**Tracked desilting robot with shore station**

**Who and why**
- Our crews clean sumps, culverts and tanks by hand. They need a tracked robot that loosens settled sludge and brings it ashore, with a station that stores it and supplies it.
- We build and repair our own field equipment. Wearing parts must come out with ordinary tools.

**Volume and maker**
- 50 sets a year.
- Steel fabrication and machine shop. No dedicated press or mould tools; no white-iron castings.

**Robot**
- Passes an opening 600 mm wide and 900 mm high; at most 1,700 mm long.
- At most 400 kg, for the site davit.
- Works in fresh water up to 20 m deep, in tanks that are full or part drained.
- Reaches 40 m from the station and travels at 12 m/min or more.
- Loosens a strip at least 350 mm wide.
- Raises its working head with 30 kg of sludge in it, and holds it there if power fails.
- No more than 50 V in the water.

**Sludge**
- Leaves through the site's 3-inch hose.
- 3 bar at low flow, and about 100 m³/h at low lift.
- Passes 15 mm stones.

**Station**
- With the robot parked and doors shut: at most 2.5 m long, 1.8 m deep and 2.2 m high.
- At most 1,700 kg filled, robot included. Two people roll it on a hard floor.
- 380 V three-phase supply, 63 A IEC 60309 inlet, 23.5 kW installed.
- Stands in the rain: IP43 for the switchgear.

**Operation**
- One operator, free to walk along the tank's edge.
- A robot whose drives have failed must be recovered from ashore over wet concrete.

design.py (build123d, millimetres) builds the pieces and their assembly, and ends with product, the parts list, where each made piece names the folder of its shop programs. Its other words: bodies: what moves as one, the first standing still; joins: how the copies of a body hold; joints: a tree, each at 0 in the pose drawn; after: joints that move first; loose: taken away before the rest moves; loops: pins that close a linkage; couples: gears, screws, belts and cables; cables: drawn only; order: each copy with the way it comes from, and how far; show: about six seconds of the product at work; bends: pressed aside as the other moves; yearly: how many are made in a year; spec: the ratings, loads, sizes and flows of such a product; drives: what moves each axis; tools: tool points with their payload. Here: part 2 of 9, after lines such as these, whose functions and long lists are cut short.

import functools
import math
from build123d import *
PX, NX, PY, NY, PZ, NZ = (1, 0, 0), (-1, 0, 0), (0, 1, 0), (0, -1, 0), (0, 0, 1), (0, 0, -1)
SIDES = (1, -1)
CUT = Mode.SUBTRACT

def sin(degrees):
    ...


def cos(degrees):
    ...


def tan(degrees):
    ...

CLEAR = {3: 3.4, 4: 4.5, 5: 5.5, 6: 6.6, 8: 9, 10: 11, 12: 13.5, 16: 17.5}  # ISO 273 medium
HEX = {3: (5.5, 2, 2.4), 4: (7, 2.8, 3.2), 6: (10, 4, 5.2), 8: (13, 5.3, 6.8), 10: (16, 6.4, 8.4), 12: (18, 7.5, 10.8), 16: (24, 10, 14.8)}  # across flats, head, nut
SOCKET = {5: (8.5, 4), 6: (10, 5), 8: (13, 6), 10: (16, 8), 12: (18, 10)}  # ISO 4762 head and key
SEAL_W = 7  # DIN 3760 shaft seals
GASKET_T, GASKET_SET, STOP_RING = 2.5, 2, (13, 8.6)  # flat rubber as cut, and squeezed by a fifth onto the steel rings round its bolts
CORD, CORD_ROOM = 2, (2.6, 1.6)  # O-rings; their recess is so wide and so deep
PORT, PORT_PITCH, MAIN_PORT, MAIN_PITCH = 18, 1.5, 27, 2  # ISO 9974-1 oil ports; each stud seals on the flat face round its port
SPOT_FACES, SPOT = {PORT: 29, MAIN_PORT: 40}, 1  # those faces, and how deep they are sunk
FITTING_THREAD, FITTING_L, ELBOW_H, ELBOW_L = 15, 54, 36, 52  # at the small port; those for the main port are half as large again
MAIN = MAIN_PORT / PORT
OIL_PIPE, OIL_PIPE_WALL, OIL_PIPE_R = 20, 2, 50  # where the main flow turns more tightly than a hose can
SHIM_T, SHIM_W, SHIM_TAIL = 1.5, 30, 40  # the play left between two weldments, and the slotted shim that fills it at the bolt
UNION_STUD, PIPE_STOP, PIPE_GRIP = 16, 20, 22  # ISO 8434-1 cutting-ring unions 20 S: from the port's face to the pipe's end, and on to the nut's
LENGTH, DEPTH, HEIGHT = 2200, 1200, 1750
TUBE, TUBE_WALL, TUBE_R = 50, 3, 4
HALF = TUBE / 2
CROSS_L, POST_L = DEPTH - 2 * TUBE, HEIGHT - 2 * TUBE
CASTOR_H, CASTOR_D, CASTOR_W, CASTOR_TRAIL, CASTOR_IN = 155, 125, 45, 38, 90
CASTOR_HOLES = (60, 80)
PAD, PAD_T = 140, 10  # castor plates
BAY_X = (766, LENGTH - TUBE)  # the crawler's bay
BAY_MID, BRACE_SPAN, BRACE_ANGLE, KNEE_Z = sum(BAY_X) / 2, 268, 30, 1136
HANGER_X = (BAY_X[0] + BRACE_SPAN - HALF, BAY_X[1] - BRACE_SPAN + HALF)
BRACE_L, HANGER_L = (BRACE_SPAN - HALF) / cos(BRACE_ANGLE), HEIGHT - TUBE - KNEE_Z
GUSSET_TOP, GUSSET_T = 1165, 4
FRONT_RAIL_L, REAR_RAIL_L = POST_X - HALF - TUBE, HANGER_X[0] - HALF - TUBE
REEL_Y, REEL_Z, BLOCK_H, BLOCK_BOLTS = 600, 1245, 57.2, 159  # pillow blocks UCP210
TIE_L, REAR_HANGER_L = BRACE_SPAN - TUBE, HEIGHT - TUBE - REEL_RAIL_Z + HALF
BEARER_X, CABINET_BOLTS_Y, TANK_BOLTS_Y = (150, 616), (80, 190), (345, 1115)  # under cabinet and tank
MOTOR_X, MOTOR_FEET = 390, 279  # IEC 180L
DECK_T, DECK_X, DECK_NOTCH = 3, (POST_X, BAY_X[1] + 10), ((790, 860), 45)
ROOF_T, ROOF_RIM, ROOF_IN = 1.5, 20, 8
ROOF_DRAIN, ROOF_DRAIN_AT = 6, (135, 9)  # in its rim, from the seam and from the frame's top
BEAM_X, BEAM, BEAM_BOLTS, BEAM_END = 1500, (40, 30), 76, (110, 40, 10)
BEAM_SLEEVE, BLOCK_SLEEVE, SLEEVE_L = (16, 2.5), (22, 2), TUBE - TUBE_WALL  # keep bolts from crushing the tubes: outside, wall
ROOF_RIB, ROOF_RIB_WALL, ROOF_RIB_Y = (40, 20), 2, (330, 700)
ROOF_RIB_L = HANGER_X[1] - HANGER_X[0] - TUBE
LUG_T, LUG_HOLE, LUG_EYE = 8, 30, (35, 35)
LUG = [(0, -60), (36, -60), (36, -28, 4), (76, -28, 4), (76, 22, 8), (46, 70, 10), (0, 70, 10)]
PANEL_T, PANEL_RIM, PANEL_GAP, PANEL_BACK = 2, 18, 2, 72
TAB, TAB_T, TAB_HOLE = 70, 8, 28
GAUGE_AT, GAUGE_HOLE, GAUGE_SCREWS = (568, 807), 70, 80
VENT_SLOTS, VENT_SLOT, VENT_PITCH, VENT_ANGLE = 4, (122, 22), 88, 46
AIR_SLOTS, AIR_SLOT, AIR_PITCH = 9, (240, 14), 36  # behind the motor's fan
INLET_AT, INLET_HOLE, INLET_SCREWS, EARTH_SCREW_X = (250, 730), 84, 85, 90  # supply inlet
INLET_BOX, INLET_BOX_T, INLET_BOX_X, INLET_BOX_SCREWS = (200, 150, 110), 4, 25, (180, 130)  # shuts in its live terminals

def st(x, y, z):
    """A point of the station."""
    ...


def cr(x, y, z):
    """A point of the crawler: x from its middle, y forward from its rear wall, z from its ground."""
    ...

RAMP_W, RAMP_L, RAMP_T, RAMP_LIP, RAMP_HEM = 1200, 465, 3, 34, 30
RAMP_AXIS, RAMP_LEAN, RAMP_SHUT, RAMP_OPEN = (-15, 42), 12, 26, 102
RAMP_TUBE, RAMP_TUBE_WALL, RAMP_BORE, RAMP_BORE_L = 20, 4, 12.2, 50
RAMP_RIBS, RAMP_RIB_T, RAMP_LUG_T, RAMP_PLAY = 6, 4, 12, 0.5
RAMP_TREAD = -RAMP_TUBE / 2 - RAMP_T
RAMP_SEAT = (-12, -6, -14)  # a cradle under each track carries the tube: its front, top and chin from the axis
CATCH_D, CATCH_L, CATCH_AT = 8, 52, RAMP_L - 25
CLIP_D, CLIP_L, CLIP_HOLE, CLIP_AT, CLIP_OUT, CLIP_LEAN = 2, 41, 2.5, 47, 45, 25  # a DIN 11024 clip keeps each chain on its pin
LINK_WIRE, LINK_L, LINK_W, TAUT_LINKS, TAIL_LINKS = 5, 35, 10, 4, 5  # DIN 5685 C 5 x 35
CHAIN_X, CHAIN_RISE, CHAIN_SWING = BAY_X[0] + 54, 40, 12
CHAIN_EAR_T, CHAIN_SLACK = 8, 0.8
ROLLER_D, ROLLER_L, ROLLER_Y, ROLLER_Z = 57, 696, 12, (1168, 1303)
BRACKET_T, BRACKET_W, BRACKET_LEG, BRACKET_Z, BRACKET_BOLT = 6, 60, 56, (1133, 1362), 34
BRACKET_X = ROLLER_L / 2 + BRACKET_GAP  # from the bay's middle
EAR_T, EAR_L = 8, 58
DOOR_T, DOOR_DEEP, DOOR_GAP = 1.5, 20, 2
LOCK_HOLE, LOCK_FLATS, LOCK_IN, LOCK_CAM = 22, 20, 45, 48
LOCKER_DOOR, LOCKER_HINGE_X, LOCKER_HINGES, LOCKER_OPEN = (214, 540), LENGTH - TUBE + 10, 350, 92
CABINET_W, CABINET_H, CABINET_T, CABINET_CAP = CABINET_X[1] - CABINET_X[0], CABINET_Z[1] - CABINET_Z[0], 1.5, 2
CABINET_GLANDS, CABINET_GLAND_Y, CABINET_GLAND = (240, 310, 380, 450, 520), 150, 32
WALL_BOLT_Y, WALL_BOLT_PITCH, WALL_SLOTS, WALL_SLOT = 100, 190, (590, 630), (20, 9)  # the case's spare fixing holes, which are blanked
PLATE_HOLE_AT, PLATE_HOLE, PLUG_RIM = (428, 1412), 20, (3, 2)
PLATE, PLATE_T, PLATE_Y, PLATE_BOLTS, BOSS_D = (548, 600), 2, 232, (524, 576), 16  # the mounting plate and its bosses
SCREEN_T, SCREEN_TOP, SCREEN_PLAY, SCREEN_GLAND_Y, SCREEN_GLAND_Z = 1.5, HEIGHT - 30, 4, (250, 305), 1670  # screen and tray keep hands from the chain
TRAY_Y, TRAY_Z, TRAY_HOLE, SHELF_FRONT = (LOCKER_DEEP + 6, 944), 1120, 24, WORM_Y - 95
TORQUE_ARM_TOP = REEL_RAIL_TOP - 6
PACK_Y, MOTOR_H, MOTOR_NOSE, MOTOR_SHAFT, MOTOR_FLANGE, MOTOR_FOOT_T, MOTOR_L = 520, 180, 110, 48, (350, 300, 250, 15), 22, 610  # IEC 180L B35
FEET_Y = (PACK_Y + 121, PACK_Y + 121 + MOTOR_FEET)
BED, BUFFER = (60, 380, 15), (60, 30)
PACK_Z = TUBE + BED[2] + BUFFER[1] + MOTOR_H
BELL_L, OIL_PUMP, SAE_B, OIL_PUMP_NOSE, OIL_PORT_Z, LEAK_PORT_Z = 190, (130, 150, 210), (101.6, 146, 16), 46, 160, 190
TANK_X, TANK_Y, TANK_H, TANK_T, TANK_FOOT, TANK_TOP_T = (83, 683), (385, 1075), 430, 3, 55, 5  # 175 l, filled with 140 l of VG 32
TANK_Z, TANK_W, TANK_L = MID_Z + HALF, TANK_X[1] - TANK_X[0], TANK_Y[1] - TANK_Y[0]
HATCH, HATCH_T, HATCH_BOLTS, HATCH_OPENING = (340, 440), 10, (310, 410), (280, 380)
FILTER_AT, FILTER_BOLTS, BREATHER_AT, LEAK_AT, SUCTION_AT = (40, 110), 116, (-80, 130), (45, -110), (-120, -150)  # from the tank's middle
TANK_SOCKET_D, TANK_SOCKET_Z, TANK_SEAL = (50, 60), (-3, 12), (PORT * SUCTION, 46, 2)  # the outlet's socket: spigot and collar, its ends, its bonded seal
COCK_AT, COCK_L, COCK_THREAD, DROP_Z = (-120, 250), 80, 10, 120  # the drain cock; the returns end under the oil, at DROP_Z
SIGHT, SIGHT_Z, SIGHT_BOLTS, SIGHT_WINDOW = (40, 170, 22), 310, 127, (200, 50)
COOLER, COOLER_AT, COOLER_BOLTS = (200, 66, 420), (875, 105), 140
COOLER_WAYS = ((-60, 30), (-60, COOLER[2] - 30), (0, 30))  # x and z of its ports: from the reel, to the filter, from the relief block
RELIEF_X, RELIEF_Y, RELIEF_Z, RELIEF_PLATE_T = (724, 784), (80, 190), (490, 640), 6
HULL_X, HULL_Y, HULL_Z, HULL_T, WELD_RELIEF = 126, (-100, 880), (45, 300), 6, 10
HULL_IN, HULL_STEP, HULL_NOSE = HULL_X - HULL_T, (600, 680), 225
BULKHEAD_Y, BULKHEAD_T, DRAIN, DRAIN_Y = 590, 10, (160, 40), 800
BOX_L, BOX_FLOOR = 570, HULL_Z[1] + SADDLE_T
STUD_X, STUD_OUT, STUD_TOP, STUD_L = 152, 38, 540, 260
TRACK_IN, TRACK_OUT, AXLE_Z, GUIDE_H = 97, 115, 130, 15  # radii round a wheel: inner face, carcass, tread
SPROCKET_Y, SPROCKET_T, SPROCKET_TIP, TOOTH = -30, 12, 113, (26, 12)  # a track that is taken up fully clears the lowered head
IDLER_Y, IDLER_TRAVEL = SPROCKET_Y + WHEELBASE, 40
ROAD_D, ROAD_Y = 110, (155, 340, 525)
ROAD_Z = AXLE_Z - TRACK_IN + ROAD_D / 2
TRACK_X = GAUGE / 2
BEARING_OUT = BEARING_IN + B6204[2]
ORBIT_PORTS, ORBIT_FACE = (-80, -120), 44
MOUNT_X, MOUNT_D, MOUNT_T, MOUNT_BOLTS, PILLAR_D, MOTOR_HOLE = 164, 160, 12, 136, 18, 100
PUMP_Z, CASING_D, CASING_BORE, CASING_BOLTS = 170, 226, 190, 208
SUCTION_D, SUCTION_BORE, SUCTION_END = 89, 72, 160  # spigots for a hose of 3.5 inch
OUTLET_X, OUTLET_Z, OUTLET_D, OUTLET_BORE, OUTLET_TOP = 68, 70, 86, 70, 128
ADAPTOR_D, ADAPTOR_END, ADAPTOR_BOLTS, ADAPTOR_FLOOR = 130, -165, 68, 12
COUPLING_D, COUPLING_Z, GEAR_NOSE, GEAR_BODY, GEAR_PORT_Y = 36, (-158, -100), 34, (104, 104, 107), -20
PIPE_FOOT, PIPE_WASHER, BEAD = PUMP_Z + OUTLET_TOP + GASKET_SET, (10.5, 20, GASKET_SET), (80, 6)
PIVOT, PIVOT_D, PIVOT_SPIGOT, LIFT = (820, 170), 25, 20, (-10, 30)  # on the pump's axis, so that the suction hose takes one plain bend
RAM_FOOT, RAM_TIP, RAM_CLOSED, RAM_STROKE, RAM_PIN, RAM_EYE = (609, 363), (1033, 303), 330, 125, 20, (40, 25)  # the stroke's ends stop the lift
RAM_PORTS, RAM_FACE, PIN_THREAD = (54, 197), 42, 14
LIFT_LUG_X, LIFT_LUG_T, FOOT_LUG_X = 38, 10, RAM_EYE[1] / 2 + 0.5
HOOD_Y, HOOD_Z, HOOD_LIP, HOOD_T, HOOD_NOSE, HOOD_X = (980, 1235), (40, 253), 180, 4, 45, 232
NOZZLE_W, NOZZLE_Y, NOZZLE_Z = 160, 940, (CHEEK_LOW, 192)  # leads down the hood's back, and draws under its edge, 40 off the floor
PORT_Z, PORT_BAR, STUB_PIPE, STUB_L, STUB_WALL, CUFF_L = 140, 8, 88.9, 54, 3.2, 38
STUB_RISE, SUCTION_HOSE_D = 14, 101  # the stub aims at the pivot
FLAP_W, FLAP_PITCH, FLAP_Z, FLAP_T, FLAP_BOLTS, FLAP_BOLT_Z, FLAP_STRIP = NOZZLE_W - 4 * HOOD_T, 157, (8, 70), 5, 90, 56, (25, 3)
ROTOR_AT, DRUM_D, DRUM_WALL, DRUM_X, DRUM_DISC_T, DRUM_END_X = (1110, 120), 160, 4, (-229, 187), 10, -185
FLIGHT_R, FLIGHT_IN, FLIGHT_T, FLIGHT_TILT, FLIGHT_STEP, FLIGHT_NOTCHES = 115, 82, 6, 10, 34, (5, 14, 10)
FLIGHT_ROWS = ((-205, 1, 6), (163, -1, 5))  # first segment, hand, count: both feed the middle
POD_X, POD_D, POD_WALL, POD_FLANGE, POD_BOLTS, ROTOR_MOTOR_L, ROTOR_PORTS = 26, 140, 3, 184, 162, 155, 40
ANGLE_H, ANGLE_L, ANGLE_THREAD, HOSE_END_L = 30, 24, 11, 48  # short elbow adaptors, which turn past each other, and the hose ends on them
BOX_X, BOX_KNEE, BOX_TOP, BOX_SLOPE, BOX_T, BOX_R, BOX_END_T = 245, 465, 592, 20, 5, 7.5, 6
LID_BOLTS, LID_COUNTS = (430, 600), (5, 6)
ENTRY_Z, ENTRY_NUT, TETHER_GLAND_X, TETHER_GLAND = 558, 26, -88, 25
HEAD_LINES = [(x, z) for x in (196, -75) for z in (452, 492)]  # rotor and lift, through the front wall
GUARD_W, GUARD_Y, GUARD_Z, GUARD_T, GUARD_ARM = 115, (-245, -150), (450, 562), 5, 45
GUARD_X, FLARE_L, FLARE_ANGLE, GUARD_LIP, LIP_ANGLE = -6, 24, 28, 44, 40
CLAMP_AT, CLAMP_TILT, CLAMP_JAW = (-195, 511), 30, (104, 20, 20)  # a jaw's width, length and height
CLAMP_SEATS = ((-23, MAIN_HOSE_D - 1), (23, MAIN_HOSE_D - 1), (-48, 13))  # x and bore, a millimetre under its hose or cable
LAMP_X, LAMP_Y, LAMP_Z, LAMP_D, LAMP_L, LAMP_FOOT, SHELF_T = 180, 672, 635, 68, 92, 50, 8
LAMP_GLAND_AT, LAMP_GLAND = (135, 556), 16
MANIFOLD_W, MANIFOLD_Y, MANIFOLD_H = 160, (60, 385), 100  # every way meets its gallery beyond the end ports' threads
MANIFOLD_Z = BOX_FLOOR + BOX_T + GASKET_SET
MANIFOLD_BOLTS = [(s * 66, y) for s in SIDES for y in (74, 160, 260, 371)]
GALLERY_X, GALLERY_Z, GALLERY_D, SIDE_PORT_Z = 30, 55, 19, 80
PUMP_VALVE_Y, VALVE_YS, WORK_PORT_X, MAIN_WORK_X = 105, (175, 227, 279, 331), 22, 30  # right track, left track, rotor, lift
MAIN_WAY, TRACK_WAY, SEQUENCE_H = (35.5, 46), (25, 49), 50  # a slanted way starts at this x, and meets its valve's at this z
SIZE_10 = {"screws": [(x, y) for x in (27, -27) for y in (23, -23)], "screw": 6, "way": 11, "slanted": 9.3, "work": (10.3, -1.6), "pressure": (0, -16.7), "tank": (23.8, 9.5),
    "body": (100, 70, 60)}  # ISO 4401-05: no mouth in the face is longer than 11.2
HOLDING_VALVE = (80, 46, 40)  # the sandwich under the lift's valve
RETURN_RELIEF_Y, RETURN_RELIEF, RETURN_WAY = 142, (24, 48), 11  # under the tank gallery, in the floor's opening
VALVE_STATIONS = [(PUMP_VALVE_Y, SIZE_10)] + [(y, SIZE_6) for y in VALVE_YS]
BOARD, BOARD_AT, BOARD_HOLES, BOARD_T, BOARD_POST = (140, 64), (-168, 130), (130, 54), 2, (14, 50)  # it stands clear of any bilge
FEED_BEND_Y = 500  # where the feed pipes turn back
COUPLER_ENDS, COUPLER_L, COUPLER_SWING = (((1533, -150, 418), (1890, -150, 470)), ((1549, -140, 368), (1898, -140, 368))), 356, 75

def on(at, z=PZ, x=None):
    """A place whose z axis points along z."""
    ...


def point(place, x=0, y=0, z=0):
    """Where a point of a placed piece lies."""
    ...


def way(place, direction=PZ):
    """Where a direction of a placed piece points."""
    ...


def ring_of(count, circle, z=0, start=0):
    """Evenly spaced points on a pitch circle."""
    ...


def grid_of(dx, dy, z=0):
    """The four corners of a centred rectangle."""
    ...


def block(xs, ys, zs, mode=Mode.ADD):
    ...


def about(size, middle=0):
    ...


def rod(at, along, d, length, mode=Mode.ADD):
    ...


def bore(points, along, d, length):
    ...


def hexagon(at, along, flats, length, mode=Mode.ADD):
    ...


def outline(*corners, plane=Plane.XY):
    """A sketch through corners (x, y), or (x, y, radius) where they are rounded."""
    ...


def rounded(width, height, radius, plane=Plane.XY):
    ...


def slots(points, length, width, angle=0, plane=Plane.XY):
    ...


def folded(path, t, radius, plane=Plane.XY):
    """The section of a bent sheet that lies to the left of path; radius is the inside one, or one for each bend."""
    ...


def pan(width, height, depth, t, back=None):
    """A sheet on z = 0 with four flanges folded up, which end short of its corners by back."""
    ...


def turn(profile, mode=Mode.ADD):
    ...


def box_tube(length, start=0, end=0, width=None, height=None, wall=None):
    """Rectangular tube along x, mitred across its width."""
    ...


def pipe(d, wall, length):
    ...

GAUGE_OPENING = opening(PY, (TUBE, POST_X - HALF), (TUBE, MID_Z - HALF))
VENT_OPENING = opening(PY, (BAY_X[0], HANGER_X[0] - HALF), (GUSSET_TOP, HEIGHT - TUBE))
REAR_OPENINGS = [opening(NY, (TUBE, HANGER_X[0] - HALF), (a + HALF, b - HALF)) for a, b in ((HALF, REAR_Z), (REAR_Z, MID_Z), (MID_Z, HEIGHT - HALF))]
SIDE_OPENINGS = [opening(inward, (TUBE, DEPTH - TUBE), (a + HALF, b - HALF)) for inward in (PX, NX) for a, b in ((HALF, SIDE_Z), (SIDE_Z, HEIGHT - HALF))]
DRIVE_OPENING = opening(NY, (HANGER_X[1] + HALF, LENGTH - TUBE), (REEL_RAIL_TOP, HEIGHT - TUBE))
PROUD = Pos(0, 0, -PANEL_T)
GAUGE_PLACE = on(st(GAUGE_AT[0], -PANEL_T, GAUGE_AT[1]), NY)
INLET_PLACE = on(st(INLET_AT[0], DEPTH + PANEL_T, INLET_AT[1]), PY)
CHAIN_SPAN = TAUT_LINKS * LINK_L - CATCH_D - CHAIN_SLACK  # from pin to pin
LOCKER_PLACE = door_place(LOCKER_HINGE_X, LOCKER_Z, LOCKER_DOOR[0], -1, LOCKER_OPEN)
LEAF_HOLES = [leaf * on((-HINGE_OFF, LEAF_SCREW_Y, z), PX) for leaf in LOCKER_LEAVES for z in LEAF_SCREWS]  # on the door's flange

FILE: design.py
DRIVE_BAY_X = (HANGER_X[1] + HALF, LENGTH - TUBE)
SCREEN_GLANDS = [on(st(DRIVE_BAY_X[0] + SCREEN_T, y, SCREEN_GLAND_Z), PX) for y in SCREEN_GLAND_Y]
TRAY = Pos(st(sum(DRIVE_BAY_X) / 2, sum(TRAY_Y) / 2, TRAY_Z))
PACK = on(st(MOTOR_X, PACK_Y, PACK_Z), NY)
BUFFERS = [Pos(st(x, y, TUBE + BED[2])) for x in about(MOTOR_FEET, MOTOR_X) for y in FEET_Y]
OIL_PUMP_PLACE = PACK * Pos(0, 0, BELL_L)
PRESSURE_PORT, SUCTION_PORT = [OIL_PUMP_PLACE * on((s * OIL_PUMP[0] / 2, 0, OIL_PORT_Z), (s, 0, 0)) for s in SIDES]
TANK = Pos(st(sum(TANK_X) / 2, sum(TANK_Y) / 2, TANK_Z))
HATCH_PLACE = TANK * Pos(0, 0, TANK_H + TANK_TOP_T + HATCH_T)
ON_HATCH = HATCH_PLACE * Pos(0, 0, GASKET_SET + HATCH_T)
LEAK_PORTS = [OIL_PUMP_PLACE * on((0, OIL_PUMP[1] / 2, LEAK_PORT_Z), PY), ON_HATCH * Pos(*LEAK_AT)]  # the ends of the pump's case drain
HATCH_HOLES = [p for p in ((i * HATCH_BOLTS[0] / 2, j * HATCH_BOLTS[1] / 2, 0) for i in (-1, 0, 1) for j in (-1, 0, 1)) if any(p)]
FILTER_PORT, TANK_OUTLET = ON_HATCH * Pos(*FILTER_AT) * on((48, 0, 34), PX), TANK * on((*SUCTION_AT, TANK_SOCKET_Z[0] - TANK_SEAL[2]), NZ)
SUCTION_TAIL, DRAIN_COCK = TANK_OUTLET * Pos(0, 0, COCK_L), TANK * on((*COCK_AT, 0), NZ)
SIGHT_PLACE, BREATHER = TANK * on((0, TANK_L / 2 + TANK_T, SIGHT_Z), PY), ON_HATCH * Pos(*BREATHER_AT)
COOLER_PLACE = Pos(st(*COOLER_AT, TORQUE_ARM_TOP))
COOLER_PORTS = [COOLER_PLACE * on((x, COOLER[1] / 2, z), PY) for x, z in COOLER_WAYS]
RELIEF = on(st(RELIEF_X[0], sum(RELIEF_Y) / 2, sum(RELIEF_Z) / 2), PX)  # x rearward, y up
RELIEF_SIZE = (RELIEF_Y[1] - RELIEF_Y[0], RELIEF_Z[1] - RELIEF_Z[0], RELIEF_X[1] - RELIEF_X[0])
RELIEF_PORTS = [on((0, -48, RELIEF_SIZE[2]), PZ, PY), on((32, -RELIEF_SIZE[1] / 2, 30), NY), on((RELIEF_SIZE[0] / 2, 30, 30), PX)]  # to the reel, from the pump, to the cooler


def axle_place(x, y, z, side):
    """A place on one side of the crawler whose z points outward."""
    return on(cr(side * x, y, z), (side, 0, 0))


TRAVEL_MOTORS = [axle_place(MOUNT_X, SPROCKET_Y, AXLE_Z, s) for s in SIDES]
ROAD_WHEELS = [axle_place(TRACK_X, y, ROAD_Z, s) for s in SIDES for y in ROAD_Y]
IDLERS = [axle_place(TRACK_X, IDLER_Y, AXLE_Z, s) for s in SIDES]
WHEELS = ROAD_WHEELS + IDLERS
WHEEL_SEALS = [wheel * side * Pos(0, 0, BEARING_OUT) for side in (Pos(), Rot(180, 0, 0)) for wheel in WHEELS]
TRAVEL_PORTS = [motor * on((ORBIT_FACE, 0, z), PX) for motor in TRAVEL_MOTORS for z in ORBIT_PORTS]
SADDLES = [on(cr(0, y, HULL_Z[1]), PZ, (s, 0, 0)) for y, s in ((BOX_L, 1), (0, -1))]  # y points away from the box
STUDS = [saddle * Pos(s * STUD_X, STUD_OUT, 0) for saddle in SADDLES for s in SIDES]
TURNED_OVER = Rot(180, 0, 0)
PUMP = on(cr(0, BULKHEAD_Y, PUMP_Z), PY)
PUMP_MOTOR = PUMP * Pos(0, 0, ADAPTOR_END)
PUMP_PORTS = [PUMP_MOTOR * on((s * MAIN_WORK_X, GEAR_PORT_Y, -GEAR_BODY[2]), NZ) for s in SIDES]  # outlet and inlet
OUTLET = on(cr(OUTLET_X, BULKHEAD_Y + OUTLET_Z, PIPE_FOOT), PZ, PY)
ROTOR = on(cr(0, *ROTOR_AT), PX)
ROTOR_MOTOR = on(cr(POD_X, *ROTOR_AT), NX)
ROTOR_PORT_PLACES = [on(cr(POD_X + ROTOR_MOTOR_L, y, ROTOR_AT[1]), PX, PZ) for y in about(ROTOR_PORTS, ROTOR_AT[0])]
ROTOR_TAILS = [port * on((ANGLE_L - ANGLE_THREAD, 0, ANGLE_H), PX) for port in ROTOR_PORT_PLACES]
RAM = on(cr(0, *RAM_FOOT), (0, RAM_TIP[0] - RAM_FOOT[0], RAM_TIP[1] - RAM_FOOT[1]))  # its ports face -y
RAM_PORT_PLACES = [RAM * on((0, -RAM_FACE, z), NY, NX) for z in RAM_PORTS]
RAM_PINS = [(on(cr(0, *at), PX), x + LIFT_LUG_T + 0.2) for at, x in ((RAM_FOOT, FOOT_LUG_X), (RAM_TIP, LIFT_LUG_X))]  # place, half length
PIVOTS = [axle_place(HULL_IN, *PIVOT, s) for s in SIDES]
FLIGHTS = [ROTOR * Pos(0, 0, start + hand * k * FLIGHT_STEP) * Rot(0, 0, 180 * k) * Rot(hand * FLIGHT_TILT, 0, 0) for start, hand,
    count in FLIGHT_ROWS for k in range(count)]
FLAPS = [(-FLAP_PITCH, HOOD_Y[0]), (FLAP_PITCH, HOOD_Y[0]), (0, NOZZLE_Y)]  # the skirts: one each side of the nozzle, and one behind it
FLAP_HOLES = [(x, y, FLAP_BOLT_Z) for middle, y in FLAPS for x in about(FLAP_BOLTS, middle)]
SUCTION_STUB = on(cr(0, NOZZLE_Y, PORT_Z), NX, (0, -cos(STUB_RISE), sin(STUB_RISE)))  # it runs along x
CUFFS = [PUMP * Pos(0, 0, SUCTION_END), SUCTION_STUB * on((STUB_L, 0, 0), PX, NZ)]
LID_HOLES = [(LID_BOLTS[0] * (i / (LID_COUNTS[0] - 1) - 0.5), LID_BOLTS[1] * (j / (LID_COUNTS[1] - 1) - 0.5), 0)
             for i in range(LID_COUNTS[0]) for j in range(LID_COUNTS[1]) if i in (0, LID_COUNTS[0] - 1) or j in (0, LID_COUNTS[1] - 1)]
RIM = Pos(cr(0, BOX_L / 2, BOX_TOP))
ENTRY_X = about(2 * GALLERY_X, GUARD_X)
ENTRIES = [on(cr(x, 0, ENTRY_Z), NY) for x in ENTRY_X]
EXITS = [on(cr(x, BOX_L, z), PY) for x, z in HEAD_LINES]
TETHER_ENTRY = on(cr(TETHER_GLAND_X, 0, ENTRY_Z), NY)
LAMP_EXITS = [on(cr(s * LAMP_GLAND_AT[0], BOX_L, LAMP_GLAND_AT[1]), PY) for s in SIDES]
INSIDE_WALL = on((0, 0, -BOX_END_T), NZ)
LAMPS = [Pos(cr(s * LAMP_X, LAMP_Y, LAMP_Z)) for s in SIDES]
MANIFOLD = Pos(cr(0, 0, MANIFOLD_Z))
VALVES = [MANIFOLD * Pos(0, y, MANIFOLD_H) for y, _ in VALVE_STATIONS]
PUMP_VALVE, LIFT_VALVE = VALVES[0] * Pos(0, 0, SEQUENCE_H), VALVES[4] * Pos(0, 0, HOLDING_VALVE[2])
MAIN_WORK_PORTS = [on((s * MAIN_WORK_X, PUMP_VALVE_Y + SIZE_10["work"][1], SPOT), NZ) for s in SIDES]
FLOOR_PORTS = [on((s * WORK_PORT_X, y, SPOT), NZ) for y in VALVE_YS[:2] for s in SIDES]
SIDE_PORTS = [on((s * (MANIFOLD_W / 2 - SPOT), y, SIDE_PORT_Z), (s, 0, 0)) for y in VALVE_YS[2:] for s in SIDES]
FEED_PORTS, PLUG_PORTS = [[on((x, y - s * SPOT, GALLERY_Z), (0, s, 0)) for x in about(2 * GALLERY_X)] for y, s in zip(MANIFOLD_Y[::-1], SIDES)]
RETURN_PORT = on((GALLERY_X, RETURN_RELIEF_Y, SPOT), NZ)
MANIFOLD_PORTS = {MAIN_PORT: FEED_PORTS + PLUG_PORTS + MAIN_WORK_PORTS, PORT: FLOOR_PORTS + SIDE_PORTS + [RETURN_PORT]}
FEED_START, FEED_END = BOX_END_T + ENTRY_NUT, MANIFOLD_Y[1] - SPOT + PIPE_STOP
FEED_DROP = Vector(-GUARD_X, 0, MANIFOLD_Z + GALLERY_Z - ENTRY_Z)
FEED_PIPES = [on(cr(x, FEED_START, ENTRY_Z), PY, FEED_DROP) for x in ENTRY_X]
FEED_LEGS = (FEED_BEND_Y - FEED_START, FEED_DROP.length, FEED_BEND_Y - FEED_END)
MOTOR_PIPES = [MANIFOLD * port * on((0, 0, PIPE_STOP), PZ, NY) for port in MAIN_WORK_PORTS]
MOTOR_LEGS = point(MOTOR_PIPES[0].inverse() * PUMP_PORTS[0], 0, 0, PIPE_STOP)[::-2]
BOARD_PLACE = Pos(cr(*BOARD_AT, BOX_FLOOR + BOX_T + BOARD_POST[1])) * Rot(0, 0, 90)
GUARD = Pos(cr(GUARD_X, 0, 0))
CLAMP = Pos(cr(0, *CLAMP_AT)) * Rot(CLAMP_TILT, 0, 0)
GUARD_MOUTHS = [cr(x - 12, GUARD_Y[0] - 25, GUARD_Z[0] + 24) for x, _ in CLAMP_SEATS[:2]]  # where the two oil hoses leave it
COUPLERS = [on(tuple((Vector(st(*a)) + Vector(st(*b))) / 2), tuple(Vector(b) - Vector(a)), PY) for a, b in COUPLER_ENDS]


def manifold_ways():
    """The oil ways as drilled: start, direction, diameter, depth."""
    length = MANIFOLD_Y[1] - MANIFOLD_Y[0]
    ways = [(point(port), way(port, NZ), GALLERY_D, length / 2 + 1) for port in FEED_PORTS + PLUG_PORTS]
    ways.append(((GALLERY_X, RETURN_RELIEF_Y, 0), PZ, RETURN_WAY, GALLERY_Z))
    for y, size in VALVE_STATIONS:
        for (x, dy), gallery in ((size["pressure"], -GALLERY_X), (size["tank"], GALLERY_X)):
            down = Vector(gallery - x if x == 0 else 0, 0, GALLERY_Z - MANIFOLD_H)
            ways.append(((x, y + dy, MANIFOLD_H), tuple(down.normalized()), size["slanted" if x == 0 else "way"], round(down.length)))
        for s in SIDES:
            x, dy = s * size["work"][0], size["work"][1]
            if y in VALVE_YS[2:]:
                ways.append(((x, y, MANIFOLD_H), NZ, size["way"], MANIFOLD_H - SIDE_PORT_Z + 3))
                ways.append(((s * MANIFOLD_W / 2, y, SIDE_PORT_Z), (-s, 0, 0), size["way"], MANIFOLD_W / 2 - abs(x) - 2))
            else:  # from both sides; the lower one starts inside its port's thread, and slants past the gallery
                start, meet = MAIN_WAY if y == PUMP_VALVE_Y else TRACK_WAY
                up = Vector(x - s * start, 0, meet)
                ways.append(((x, y + dy, MANIFOLD_H), NZ, size["way"], MANIFOLD_H - meet + 2))
                ways.append(((s * start, y + dy, 0), tuple(up.normalized()), size["way"], round(up.length)))
    return ways


def manifold_threads():
    """Start, direction, diameter, depth and pitch."""
    threads = [(point(port), way(port, NZ), MAIN_PORT, UNION_STUD + 3, MAIN_PITCH) for port in MANIFOLD_PORTS[MAIN_PORT]]
    threads += [(point(port), way(port, NZ), PORT, FITTING_THREAD + 2, PORT_PITCH) for port in MANIFOLD_PORTS[PORT]]
    threads += [((x, y + dy, MANIFOLD_H), NZ, size["screw"], 12, None) for y, size in VALVE_STATIONS for x, dy in size["screws"]]
    return threads + [((x, y, 0), PZ, 8, 16, None) for x, y in MANIFOLD_BOLTS]


# Standard parts


@functools.cache
def make_bolt(d, length):
    """ISO 4017."""
    with BuildPart() as bolt:
        hexagon((0, 0, 0), PZ, *HEX[d][:2])
        rod((0, 0, 0), NZ, d, length)
    return bolt.part


@functools.cache
def make_nut(d):
    """ISO 4032."""
    flats, _, height = HEX[d]
    with BuildPart() as nut:
        hexagon((0, 0, 0), PZ, flats, height)
        bore([(0, 0, 0)], PZ, d, height)
    return nut.part


@functools.cache
def make_cap_screw(d, length):
    """ISO 4762."""
    head, key = SOCKET[d]
    with BuildPart() as screw:
        rod((0, 0, 0), PZ, head, d)
        hexagon((0, 0, d), NZ, key, d / 2, CUT)
        rod((0, 0, 0), NZ, d, length)
    return screw.part


@functools.cache
def make_button_screw(d, length):
    """ISO 7380."""
    with BuildPart() as screw:
        turn([(0, -length), (d, -length), (d, 0), (1.75 * d, 0), (1.75 * d, 0.1 * d), (1.4 * d, 0.38 * d), (0.85 * d, 0.55 * d), (0, 0.55 * d)])
        hexagon((0, 0, 0.55 * d), NZ, 0.62 * d, 0.33 * d, CUT)
    return screw.part


@functools.cache
def make_pan_screw(d, length):
    """ISO 7045."""
    with BuildPart() as screw:
        turn([(0, -length), (d, -length), (d, 0), (1.9 * d, 0), (1.9 * d, 0.78 * d, 0.35 * d), (0, 0.78 * d)])
        for a, b in ((d, 0.2 * d), (0.2 * d, d)):
            block(about(a), about(b), (0.4 * d, d), CUT)
    return screw.part


@functools.cache
def make_inner_ring(bearing):
    d, outside, width = bearing
    with BuildPart() as ring:
        turn([(d, 0), (0.68 * d + 0.32 * outside, 0), (0.68 * d + 0.32 * outside, width), (d, width)])
    return ring.part


@functools.cache
def make_outer_ring(bearing):
    """With the balls and their cage or seals, which lie a little deep."""
    d, outside, width = bearing
    inside, rim = 0.68 * d + 0.32 * outside + 0.1, 0.2 * d + 0.8 * outside
    with BuildPart() as ring:
        turn([(inside, 0.3), (rim, 0.3), (rim, 0), (outside, 0), (outside, width), (rim, width), (rim, width - 0.3), (inside, width - 0.3)])
    return ring.part


@functools.cache
def make_shaft_seal(d, outside):
    """DIN 3760 AS, its open side toward +z."""
    with BuildPart() as seal:
        turn([(d, 0), (outside, 0, 0.5), (outside, SEAL_W), (outside - 4, SEAL_W), (outside - 4, 2), (d + 5, 2), (d + 5, 6.5), (d, 5), (d + 2.5, 2)])
    return seal.part


@functools.cache
def make_o_ring(d, cord=CORD):
    """ISO 3601, round a pilot of d."""
    with BuildPart() as ring:
        Torus((d + cord) / 2, cord / 2)
    return ring.part


@functools.cache
def make_washer(inside, outside, t):
    with BuildPart() as washer:
        pipe(outside, (outside - inside) / 2, t)
    return washer.part


def make_stop_ring():
    with BuildPart() as ring:
        pipe(STOP_RING[0], (STOP_RING[0] - STOP_RING[1]) / 2, GASKET_SET)
    return ring.part


@functools.cache
def make_key(width, height, length):
    """DIN 6885 A, along z, standing on x = 0."""
    with BuildPart() as key:
        extrude(slots([(0, 0)], length, width, 90, Plane.YZ), height)
    return key.part


@functools.cache
def make_fitting(k=1):
    """A straight port adaptor with the swivel nut and ferrule of its hose."""
    with BuildPart() as fitting:
        rod((0, 0, -FITTING_THREAD * k), PZ, PORT * k, (FITTING_THREAD + 30) * k)
        hexagon((0, 0, 0), PZ, 22 * k, 10 * k)
        hexagon((0, 0, 13 * k), PZ, 22 * k, 14 * k)
        rod((0, 0, 29 * k), PZ, 24 * k, (FITTING_L - 29) * k)
        bore([(0, 0, -FITTING_THREAD * k)], PZ, 11 * k, 80 * k)
    return fitting.part


@functools.cache
def make_elbow(k=1):
    """A port adaptor with a swept hose tail toward +x."""
    bend = 20 * k
    with BuildPart() as elbow:
        rod((0, 0, -FITTING_THREAD * k), PZ, PORT * k, FITTING_THREAD * k)
        hexagon((0, 0, 0), PZ, 22 * k, ELBOW_H * k - bend)
        rod((bend, 0, ELBOW_H * k), PX, 24 * k, ELBOW_L * k - bend)
        bore([(0, 0, -FITTING_THREAD * k)], PZ, 11 * k, (FITTING_THREAD + ELBOW_H) * k - bend)
        bore([(bend, 0, ELBOW_H * k)], PX, 11 * k, ELBOW_L * k)
        with BuildSketch(Plane.XY.offset(ELBOW_H * k - bend)):
            Circle(7.5 * k)
            Circle(5.5 * k, mode=CUT)
        revolve(axis=Axis((bend, 0, ELBOW_H * k - bend), PY), revolution_arc=90)
    return elbow.part

@functools.cache
def make_bulkhead_tail():
    """The sealed nut and hose tail on the inner side of a wall."""
    with BuildPart() as tail:
        hexagon((0, 0, 0), PZ, 24, 20)
        rod((0, 0, 20), PZ, 23, FITTING_L - 20)
        bore([(0, 0, 0)], PZ, PORT, FITTING_THREAD)
        bore([(0, 0, 0)], PZ, 11, FITTING_L)
    return tail.part


def pipe_nut(stop):
    """The nut and cutting ring of a union, whose pipe ends at z = stop."""
    rod((0, 0, stop - 5), PZ, 30, 5)
    hexagon((0, 0, stop - 2), PZ, 36, PIPE_GRIP + 2)
    bore([(0, 0, stop)], PZ, OIL_PIPE, PIPE_GRIP)
    bore([(0, 0, -UNION_STUD)], PZ, OIL_PIPE - 2 * OIL_PIPE_WALL, UNION_STUD + stop)


def make_pipe_union():
    with BuildPart() as union:
        rod((0, 0, 0), NZ, MAIN_PORT, UNION_STUD)
        hexagon((0, 0, 0), PZ, 32, PIPE_STOP - 5)
        pipe_nut(PIPE_STOP)
    return union.part


def make_entry_union():
    """The sealed nut on the inner side of a wall, with a union for a pipe."""
    with BuildPart() as union:
        hexagon((0, 0, 0), PZ, 36, ENTRY_NUT - 5)
        pipe_nut(ENTRY_NUT)
        bore([(0, 0, 0)], PZ, MAIN_PORT, FITTING_THREAD * MAIN - BOX_END_T + 2)
    return union.part


def make_angle_adaptor():
    """Its threaded cone points to +x."""
    with BuildPart() as adaptor:
        rod((0, 0, 0), NZ, PORT, FITTING_THREAD)
        hexagon((0, 0, 0), PZ, 22, 9)
        rod((0, 0, 0), PZ, 20, ANGLE_H + 10)
        rod((0, 0, ANGLE_H), PX, PORT, ANGLE_L)
        bore([(0, 0, -FITTING_THREAD)], PZ, 10, FITTING_THREAD + ANGLE_H + 6)
        bore([(0, 0, ANGLE_H)], PX, 9, ANGLE_L)
    return adaptor.part


def make_hose_end():
    """A swivel nut and the ferrule of its hose."""
    with BuildPart() as end:
        hexagon((0, 0, 0), PZ, 22, 16)
        rod((0, 0, 0), PZ, 14, 20)
        rod((0, 0, 20), PZ, 24, HOSE_END_L - 20)
        bore([(0, 0, 0)], PZ, PORT, ANGLE_THREAD)
        bore([(0, 0, 0)], PZ, 9, HOSE_END_L)
    return end.part


@functools.cache
def make_gland(d, thread=8):
    """A brass cable gland to EN 62444, its thread toward -z."""
    with BuildPart() as gland:
        turn([(0.7 * d, -thread), (d, -thread), (d, 0), (1.1 * d, 0), (1.1 * d, d + 2, 0.15 * d), (0.7 * d, d + 2)])
        hexagon((0, 0, 0), PZ, 1.2 * d, 0.25 * d)
        hexagon((0, 0, 0.45 * d), PZ, 1.2 * d, 0.35 * d)
        bore([(0, 0, 0)], PZ, 0.7 * d, 2 * d)
    return gland.part


@functools.cache
def make_thin_nut(d):
    """The lock nut of a gland, lamp or lock."""
    with BuildPart() as nut:
        hexagon((0, 0, 0), PZ, round(1.25 * d), 4)
        bore([(0, 0, 0)], PZ, d, 4)
    return nut.part


@functools.cache
def make_wall_plug():
    """Blanks a slot along x, in a sheet below z = 0."""
    (length, width), (rim, high) = WALL_SLOT, PLUG_RIM
    with BuildPart() as plug:
        extrude(slots([(0, 0)], length, width), -CABINET_T - 1)
        extrude(slots([(0, 0)], length + 2 * rim, width + 2 * rim), high)
    return plug.part


@functools.cache
def make_plug(d):
    """A DIN 908 screw plug with its seal."""
    with BuildPart() as plug:
        turn([(0, -8), (d, -8), (d, 0), (d + 5, 0), (d + 5, 3, 0.5), (0, 3)])
        hexagon((0, 0, 3), NZ, round(d / 2), 5, CUT)
    return plug.part


# Station frame


def make_sill():
    with BuildPart() as sill:
        box_tube(LENGTH - TUBE, 45, -45)
    return sill.part


def top_rail(inward):
    with BuildPart() as rail:
        box_tube(LENGTH - TUBE, 45, -45)
        bore([(x - HALF, 0, -HALF) for x in about(BEAM_BOLTS, BEAM_X)], PZ, CLEAR[10], TUBE)
        bore([(x - HALF, 0, inward * HALF) for x in about(BEAM_BOLTS, BEAM_X)], (0, 0, -inward), BEAM_SLEEVE[0] + 0.5, TUBE_WALL)
    return rail.part


def make_front_top_rail():
    return top_rail(1)


def make_rear_top_rail():
    return top_rail(-1)


def make_beam_sleeve():
    with BuildPart() as bush:
        pipe(*BEAM_SLEEVE, SLEEVE_L)
    return bush.part


def make_block_sleeve():
    with BuildPart() as bush:
        pipe(*BLOCK_SLEEVE, SLEEVE_L)
    return bush.part


def make_corner_post():
    with BuildPart() as post:
        box_tube(HEIGHT - TUBE, 45, -45)
    return post.part


def straight_tube(length):
    with BuildPart() as tube:
        box_tube(length)
    return tube.part


def make_inner_post():
    return straight_tube(POST_L)


def make_cross_tube():
    return straight_tube(CROSS_L)


def make_front_rail():
    return straight_tube(FRONT_RAIL_L)


def make_rear_rail():
    return straight_tube(REAR_RAIL_L)


def make_rear_hanger():
    return straight_tube(REAR_HANGER_L)


def make_rear_tie():
    return straight_tube(TIE_L)


def make_hanger():
    with BuildPart() as hanger:
        box_tube(HANGER_L, BRACE_ANGLE)
    return hanger.part


def make_brace():
    with BuildPart() as brace:
        box_tube(BRACE_L, BRACE_ANGLE, -BRACE_ANGLE)
    return brace.part


def make_bearer():
    with BuildPart() as bearer:
        box_tube(CROSS_L)
        bore([(y - TUBE, 0, HALF) for y in CABINET_BOLTS_Y + TANK_BOLTS_Y], NZ, BOSS_D, TUBE_WALL)
    return bearer.part


def make_reel_rail():
    with BuildPart() as rail:
        box_tube(CROSS_L)
        bore([(y - TUBE, 0, HALF) for y in about(BLOCK_BOLTS, REEL_Y)], NZ, CLEAR[16], TUBE)
        bore([(y - TUBE, 0, -HALF) for y in about(BLOCK_BOLTS, REEL_Y)], PZ, BLOCK_SLEEVE[0] + 0.5, TUBE_WALL)
    return rail.part


def make_gusset():
    """Fills the corner above a brace; its origin lies on the hanger's face, level with the knee."""
    width, low, high = BRACE_SPAN - TUBE, HALF * tan(BRACE_ANGLE), GUSSET_TOP - KNEE_Z
    with BuildPart() as gusset:
        extrude(outline((0, low), (width, low - width * tan(BRACE_ANGLE)), (width, high), (0, high)), GUSSET_T / 2, both=True)
    return gusset.part


def make_tab():
    with BuildPart() as tab:
        extrude(outline((0, 0), (TAB, 0), (TAB, 6), (6, TAB), (0, TAB)), TAB_T)
        bore([(TAB_HOLE, TAB_HOLE, 0)], PZ, 8, TAB_T)
    return tab.part


def make_lifting_lug():
    with BuildPart() as lug:
        extrude(outline(*LUG), LUG_T / 2, both=True)
        bore([(*LUG_EYE, -LUG_T / 2)], PZ, LUG_HOLE, LUG_T)
    return lug.part


def make_castor_pad():
    with BuildPart() as pad:
        extrude(rounded(PAD, PAD, 10), PAD_T)
        bore(grid_of(*CASTOR_HOLES), PZ, 8, PAD_T)
    return pad.part


def make_deck():
    with BuildPart() as deck:
        extrude(rounded(DECK_X[1] - DECK_X[0], CROSS_L, 3), DECK_T)
        extrude(slots([(x, 0) for x in (-500, 500)], 600, 12, 90), DECK_T, mode=CUT)  # drains
        (left, right), deep = DECK_NOTCH
        extrude(rounded(right - left, 2 * deep, 3, Plane(((left + right - sum(DECK_X)) / 2, -CROSS_L / 2, 0))), DECK_T, mode=CUT)
    return deck.part


def make_roof():
    """One half of it; the seam lies on x = 0."""
    with BuildPart() as roof:
        pan(LENGTH - 2 * ROOF_IN, DEPTH - 2 * ROOF_IN, ROOF_RIM, ROOF_T)
        split(bisect_by=Plane.YZ)
        bore([(ROOF_DRAIN_AT[0], ROOF_IN - DEPTH / 2, ROOF_DRAIN_AT[1])], PY, ROOF_DRAIN, ROOF_T)
    return roof.part


def make_roof_rib():
    with BuildPart() as rib:
        box_tube(ROOF_RIB_L, width=ROOF_RIB[0], height=ROOF_RIB[1], wall=ROOF_RIB_WALL)
    return rib.part


def make_roof_beam():
    with BuildPart() as beam:
        box_tube(CROSS_L - 2 * BEAM_END[2], width=BEAM[0], height=BEAM[1])
    return beam.part


def make_shelf_tube():
    """Carries the reel's drive, inside the side panel's rim."""
    with BuildPart() as tube:
        box_tube(CROSS_L, width=BEAM[0], height=BEAM[1])
    return tube.part


def make_beam_end():
    width, height, t = BEAM_END
    with BuildPart() as end:
        block(about(width), (-HALF, height - HALF), (0, t))
        bore([(x, 0, 0) for x in about(BEAM_BOLTS)], PZ, 10, t)
    return end.part


def panel(opening):
    width, height, _ = opening
    pan(width - 2 * PANEL_GAP, height - 2 * PANEL_GAP, PANEL_RIM, PANEL_T, PANEL_BACK)
    bore(grid_of(width - 2 * TAB_HOLE, height - 2 * TAB_HOLE), PZ, CLEAR[8], PANEL_T)


def make_gauge_panel():
    gauge = (GAUGE_OPENING[2] * PROUD).inverse() * GAUGE_PLACE
    with BuildPart() as sheet:
        panel(GAUGE_OPENING)
        bore([point(gauge)], PZ, GAUGE_HOLE, PANEL_T)
        bore([point(gauge, *p) for p in ring_of(3, GAUGE_SCREWS, start=90)], PZ, CLEAR[3], PANEL_T)
    return sheet.part


def make_vent_panel():
    with BuildPart() as sheet:
        panel(VENT_OPENING)
        extrude(slots([(0, VENT_PITCH * (k - (VENT_SLOTS - 1) / 2)) for k in range(VENT_SLOTS)], *VENT_SLOT, VENT_ANGLE), PANEL_T, mode=CUT)
    return sheet.part


def make_fan_panel():
    middle = MOTOR_X - REAR_OPENINGS[0][2].position.X
    with BuildPart() as sheet:
        panel(REAR_OPENINGS[0])
        extrude(slots([(middle + AIR_PITCH * (k - (AIR_SLOTS - 1) / 2), 0) for k in range(AIR_SLOTS)], *AIR_SLOT, 90), PANEL_T, mode=CUT)
    return sheet.part


def make_inlet_panel():
    inlet = (REAR_OPENINGS[1][2] * PROUD).inverse() * INLET_PLACE
    with BuildPart() as sheet:
        panel(REAR_OPENINGS[1])
        bore([point(inlet)], PZ, INLET_HOLE, PANEL_T)
        bore([point(inlet, *p) for p in grid_of(INLET_SCREWS, INLET_SCREWS)], PZ, CLEAR[4], PANEL_T)
        bore([point(inlet, INLET_BOX_X + x, y) for x, y, _ in grid_of(*INLET_BOX_SCREWS)], PZ, CLEAR[4], PANEL_T)
        bore([point(inlet, EARTH_SCREW_X)], PZ, CLEAR[6], PANEL_T)  # masked from the powder
    return sheet.part


def make_tank_panel():
    sight = point(REAR_OPENINGS[2][2].inverse() * SIGHT_PLACE)[:2]
    with BuildPart() as sheet:
        panel(REAR_OPENINGS[2])
        extrude(slots([tuple(sight)], *SIGHT_WINDOW, 90), PANEL_T, mode=CUT)  # the oil's level is read here
    return sheet.part


def make_drive_panel():
    """Keeps hands from the reel's chain."""
    with BuildPart() as sheet:
        panel(DRIVE_OPENING)
    return sheet.part


def make_side_panel():
    with BuildPart() as sheet:
        panel(SIDE_OPENINGS[0])
    return sheet.part


def make_castor_plate():
    with BuildPart() as plate:
        extrude(rounded(85, 100, 8), -4)
        bore(grid_of(*CASTOR_HOLES), NZ, CLEAR[8], 4)
        turn([(0, -4), (56, -4), (64, -9), (64, -12), (16, -12), (16, -18.2), (24, -18.2), (24, -22), (0, -22)])  # ball race and king pin
    return plate.part


def make_castor_fork():
    """With its axle and brake pedal; the wheel trails at -x."""
    axle, inside = CASTOR_D / 2 - CASTOR_H, CASTOR_W + 6
    with BuildPart() as fork:
        extrude(outline((32, -12.1), (-60, -12.1), (-66, -30), (-CASTOR_TRAIL - 18, axle - 16, 12), (-CASTOR_TRAIL + 14, axle - 16, 12), (32, -26), plane=Plane.XZ),
            inside / 2 + 4, both=True)
        block((-90, 40), about(inside), (-18.1, -CASTOR_H), CUT)
        extrude(folded([(-50, -20), (-78, -22), (-104, -46), (-122, -46)], 3, 4, Plane.XZ), inside / 2 + 1, both=True)
        bore([(0, 0, 0)], NZ, 16.1, 25)
        rod((-CASTOR_TRAIL, -inside / 2, axle), PY, 12, inside)
        for s in SIDES:
            hexagon((-CASTOR_TRAIL, s * (inside / 2 + 4), axle), (0, s, 0), 18, 8)
    return fork.part


def make_castor_wheel():
    rim, hub = CASTOR_W / 2, CASTOR_W / 2 + 2.8
    half = [(12.1, hub), (32, hub), (36, 7), (84, 7), (90, rim), (CASTOR_D - 20, rim)]
    with BuildPart() as wheel:
        turn(half + [(d, -z) for d, z in half[::-1]])
    return wheel.part


def make_castor_tyre():
    with BuildPart() as tyre:
        turn([(CASTOR_D - 20, -CASTOR_W / 2), (CASTOR_D, -CASTOR_W / 2, 4), (CASTOR_D, CASTOR_W / 2, 4), (CASTOR_D - 20, CASTOR_W / 2)])
    return tyre.part


def make_gauge_case():
    with BuildPart() as case:
        turn([(0, -50), (13, -50), (13, -32), (68, -32, 3), (68, 0), (90, 0), (90, 2), (72, 2), (70, 10, 1.5), (62, 10), (62, -2), (0, -2)])
        bore(ring_of(3, GAUGE_SCREWS, start=90), PZ, CLEAR[3], 2)
        bore([(0, 0, -50)], PZ, 4, 20)
    return case.part


def make_gauge_dial():
    with BuildPart() as dial:
        rod((0, 0, -2), PZ, 62, 2)
        with PolarLocations(25, 11, -45, 297):
            Box(7, 1, 0.8, mode=CUT)  # the scale's ticks
        rod((0, 0, 0), PZ, 8, 3)
        extrude(outline((2, -2), (-2, 2), (-17, -17), plane=Plane.XY.offset(1.5)), 1)  # the pointer
    return dial.part


def make_gauge_glass():
    with BuildPart() as glass:
        rod((0, 0, 6), PZ, 62, 3)
    return glass.part


def make_inlet():
    """IEC 60309, 63 A, five poles."""
    with BuildPart() as inlet:
        extrude(rounded(106, 106, 10), 6)
        turn([(0, -45), (80, -45), (80, 70, 2), (70, 70), (70, 10), (0, 10)])
        bore(grid_of(INLET_SCREWS, INLET_SCREWS), PZ, CLEAR[4], 6)
        for at in ring_of(5, 36, 10):
            rod(at, PZ, 8, 50)
    return inlet.part


def make_inlet_box():
    """Its sealed rim lies on z = 0."""
    (width, height, deep), t = INLET_BOX, INLET_BOX_T
    with BuildPart() as box:
        extrude(rounded(width, height, 10), deep)
        extrude(rounded(width - 2 * t, height - 2 * t, 10 - t), deep - t, mode=CUT)
        for at in grid_of(*INLET_BOX_SCREWS):
            rod(at, PZ, 14, deep - t)
        bore(grid_of(*INLET_BOX_SCREWS), PZ, 4, 12)
        bore([(-INLET_BOX_X, 0, deep)], NZ, CABINET_GLAND + 0.4, t)
    return box.part


# Ramp


def make_ramp():
    lip = RAMP_TREAD + RAMP_LIP
    with BuildPart() as ramp:
        extrude(folded([(0, RAMP_TREAD), (RAMP_L, RAMP_TREAD), (RAMP_L, lip), (RAMP_L - RAMP_HEM, lip)], RAMP_T, RAMP_T, Plane.YZ), RAMP_W / 2, both=True)
    return ramp.part


def make_ramp_rib():
    low, high, end = RAMP_TREAD + RAMP_T, RAMP_TREAD + RAMP_LIP - RAMP_T - 0.2, RAMP_L - RAMP_T - 0.2
    start = RAMP_TUBE / 2 + 0.1
    with BuildPart() as rib:
        extrude(outline((start, low), (end, low, 4), (end, high, 4), (70, high, 20), (start, 5), plane=Plane.YZ), RAMP_RIB_T / 2, both=True)
        bore([(-RAMP_RIB_T / 2, CATCH_AT, 0)], PX, CATCH_D + 0.2, RAMP_RIB_T)
    return rib.part


def make_ramp_tube():
    with BuildPart() as tube:
        pipe(RAMP_TUBE, RAMP_TUBE_WALL, RAMP_W)
        bore([(0, 0, 0), (0, 0, RAMP_W - RAMP_BORE_L)], PZ, RAMP_BORE, RAMP_BORE_L)
    return tube.part


def make_ramp_lug():
    reach = -RAMP_AXIS[0]
    with BuildPart() as lug:
        extrude(outline((reach, -34), (reach, reach), (-reach, reach, 12), (-reach, -12, 10), plane=Plane.YZ), RAMP_LUG_T / 2, both=True)
        bore([(-RAMP_LUG_T / 2, 0, 0)], PX, 12, RAMP_LUG_T)
    return lug.part


def make_ramp_seat():
    reach, (front, top, chin) = -RAMP_AXIS[0], RAMP_SEAT
    with BuildPart() as seat:
        extrude(outline((reach, -34), (reach, top), (front, top), (front, chin, 3), plane=Plane.YZ), RAMP_LUG_T / 2, both=True)
        bore([(-RAMP_LUG_T / 2, 0, 0)], PX, RAMP_TUBE + RAMP_PLAY, RAMP_LUG_T)
    return seat.part


def make_catch_pin():
    with BuildPart() as pin:
        rod((0, 0, 0), PZ, CATCH_D, CATCH_L + RAMP_RIB_T)
        bore([(-CATCH_D / 2, 0, RAMP_RIB_T + CLIP_AT)], PX, CLIP_HOLE, CATCH_D)
    return pin.part


def make_clip():
    """Its straight leg lies on the x axis, in the pin's cross hole."""
    grip, loop, bend, y = (CATCH_D + CLIP_D) / 2 + 0.05, 2.4 * CLIP_D, 2 * CLIP_D, 3.2 * CLIP_D
    x = math.sqrt((grip + bend) ** 2 - y ** 2)
    back = -x - math.sqrt((bend + loop) ** 2 - (y - loop) ** 2)
    f, g, tip = loop / (loop + bend), grip / (grip + bend), CLIP_L + back - loop - CLIP_D / 2
    with BuildPart() as clip:
        with BuildLine() as path:
            run = Line((tip, 0), (back, 0))
            for end in ((back + f * (-x - back), loop + f * (y - loop)), (-g * x, g * y), (g * x, g * y), (x + 0.77 * bend, y - 0.64 * bend)):
                run = TangentArc(run @ 1, end, tangent=run % 1)
        with BuildSketch(Plane((tip, 0, 0), z_dir=NX)):
            Circle(CLIP_D / 2)
        sweep(path=path.line)
    return clip.part


def make_chain_ear():
    """Reaches from the post, at -x, to the chain's bolt."""
    reach = CHAIN_X - BAY_X[0]
    with BuildPart() as ear:
        extrude(outline((-reach, 20), (-reach, 52), (14, 12, 8), (14, -12, 8), (-18, -12, 8)), CHAIN_EAR_T / 2, both=True)
        bore([(0, 0, -CHAIN_EAR_T / 2)], PZ, 8, CHAIN_EAR_T)
    return ear.part


@functools.cache
def chain_link():
    with BuildPart() as link:
        with BuildLine() as middle:
            a, r = (LINK_L - LINK_W) / 2, (LINK_W + LINK_WIRE) / 2
            Line((-a, r), (a, r))
            ThreePointArc((a, r), (a + r, 0), (a, -r))
            Line((a, -r), (-a, -r))
            ThreePointArc((-a, -r), (-a - r, 0), (-a, r))
        with BuildSketch(Plane.YZ.offset(-a)):
            with Locations((r, 0)):
                Circle(LINK_WIRE / 2)
        sweep(path=middle.wire())
    return link.part.solid()


def make_ramp_chain():
    """Taut from its bolt, at the origin, to the ramp's pin; the rest hangs."""
    links = [on((0, CATCH_D / 2 + 0.05 - LINK_L * (k + 0.5), 0), PX if k % 2 else PZ, NY) for k in range(TAUT_LINKS)]
    hanging = on((0, 15 - CHAIN_SPAN, 0), PX, (0, -sin(CHAIN_RISE), -cos(CHAIN_RISE)))
    links += [hanging * Pos(LINK_L * (k + 0.5) + 1, 0, 0) * Rot(90 * (1 - k % 2), 0, 0) for k in range(TAIL_LINKS)]
    return Part(Compound([chain_link().moved(place) for place in links]).wrapped)


# Guide rollers


def make_roller_bracket():
    low, high = BRACKET_Z
    with BuildPart() as bracket:
        extrude(folded([(BRACKET_LEG, high), (0, high), (0, low), (BRACKET_LEG, low)], BRACKET_T, 1.5 * BRACKET_T, Plane.XZ), BRACKET_W / 2, both=True)
        bore([(0, 0, z) for z in ROLLER_Z], PX, 12.5, BRACKET_T)
        bore([(BRACKET_BOLT, 0, low)], PZ, CLEAR[10], high - low)
    return bracket.part


def make_shim():
    """Slid in round its bolt, which lies at the origin; one of 0.5 to 2.5 is taken where the gap asks for it."""
    with BuildPart() as shim:
        extrude(rounded(SHIM_TAIL + SHIM_W / 2, SHIM_W, 3, Plane((SHIM_TAIL / 2 - SHIM_W / 4, 0, 0))), SHIM_T)
        extrude(slots([(-SHIM_W / 2, 0)], SHIM_W + CLEAR[12], CLEAR[12]), SHIM_T, mode=CUT)
    return shim.part


def make_roller_ear():
    with BuildPart() as ear:
        extrude(outline((0, -20), (0, 32), (-EAR_L, 32, 8), (-EAR_L, -30, 8), (-16, -30)), EAR_T / 2, both=True)
        bore([(BRACKET_X + BRACKET_BOLT - HANGER_X[1] + HALF + BAY_MID, 0, -EAR_T / 2)], PZ, CLEAR[10], EAR_T)
    return ear.part


def make_guide_roller():
    """The shell, with its pressed-in bearings."""
    end = ROLLER_L / 2
    half = [(ROLLER_D, end, 1.5), (ROLLER_D - 8, end), (ROLLER_D - 10, end - 2), (15.1, end - 2), (15.1, end - 18), (ROLLER_D - 4, end - 18)]
    with BuildPart() as shell:
        turn(half + [(d, -z, *c) for d, z, *c in half[::-1]])
    return shell.part


def make_roller_spindle():
    end = ROLLER_L / 2
    half = [(0, BRACKET_X + 22), (12, BRACKET_X + 22), (12, BRACKET_X), (20, BRACKET_X), (20, end - 1.7), (15, end - 1.7)]
    with BuildPart() as spindle:
        turn(half + [(d, -z) for d, z in half[::-1]])
    return spindle.part


# Doors and locker


def door(width, height):
    pan(width, height, DOOR_DEEP, DOOR_T)
    with BuildSketch() as lock:
        with Locations((width / 2 - LOCK_IN, 0)):
            Circle(LOCK_HOLE / 2 + 0.15)
            Rectangle(2 * LOCK_HOLE, LOCK_FLATS + 0.3, mode=Mode.INTERSECT)
    extrude(lock.sketch, DOOR_T, mode=CUT)


def make_locker_door():
    with BuildPart() as sheet:
        door(*LOCKER_DOOR)
        bore([point(LOCKER_PLACE.inverse() * hole) for hole in LEAF_HOLES], PX, CLEAR[3], DOOR_T)
    return sheet.part
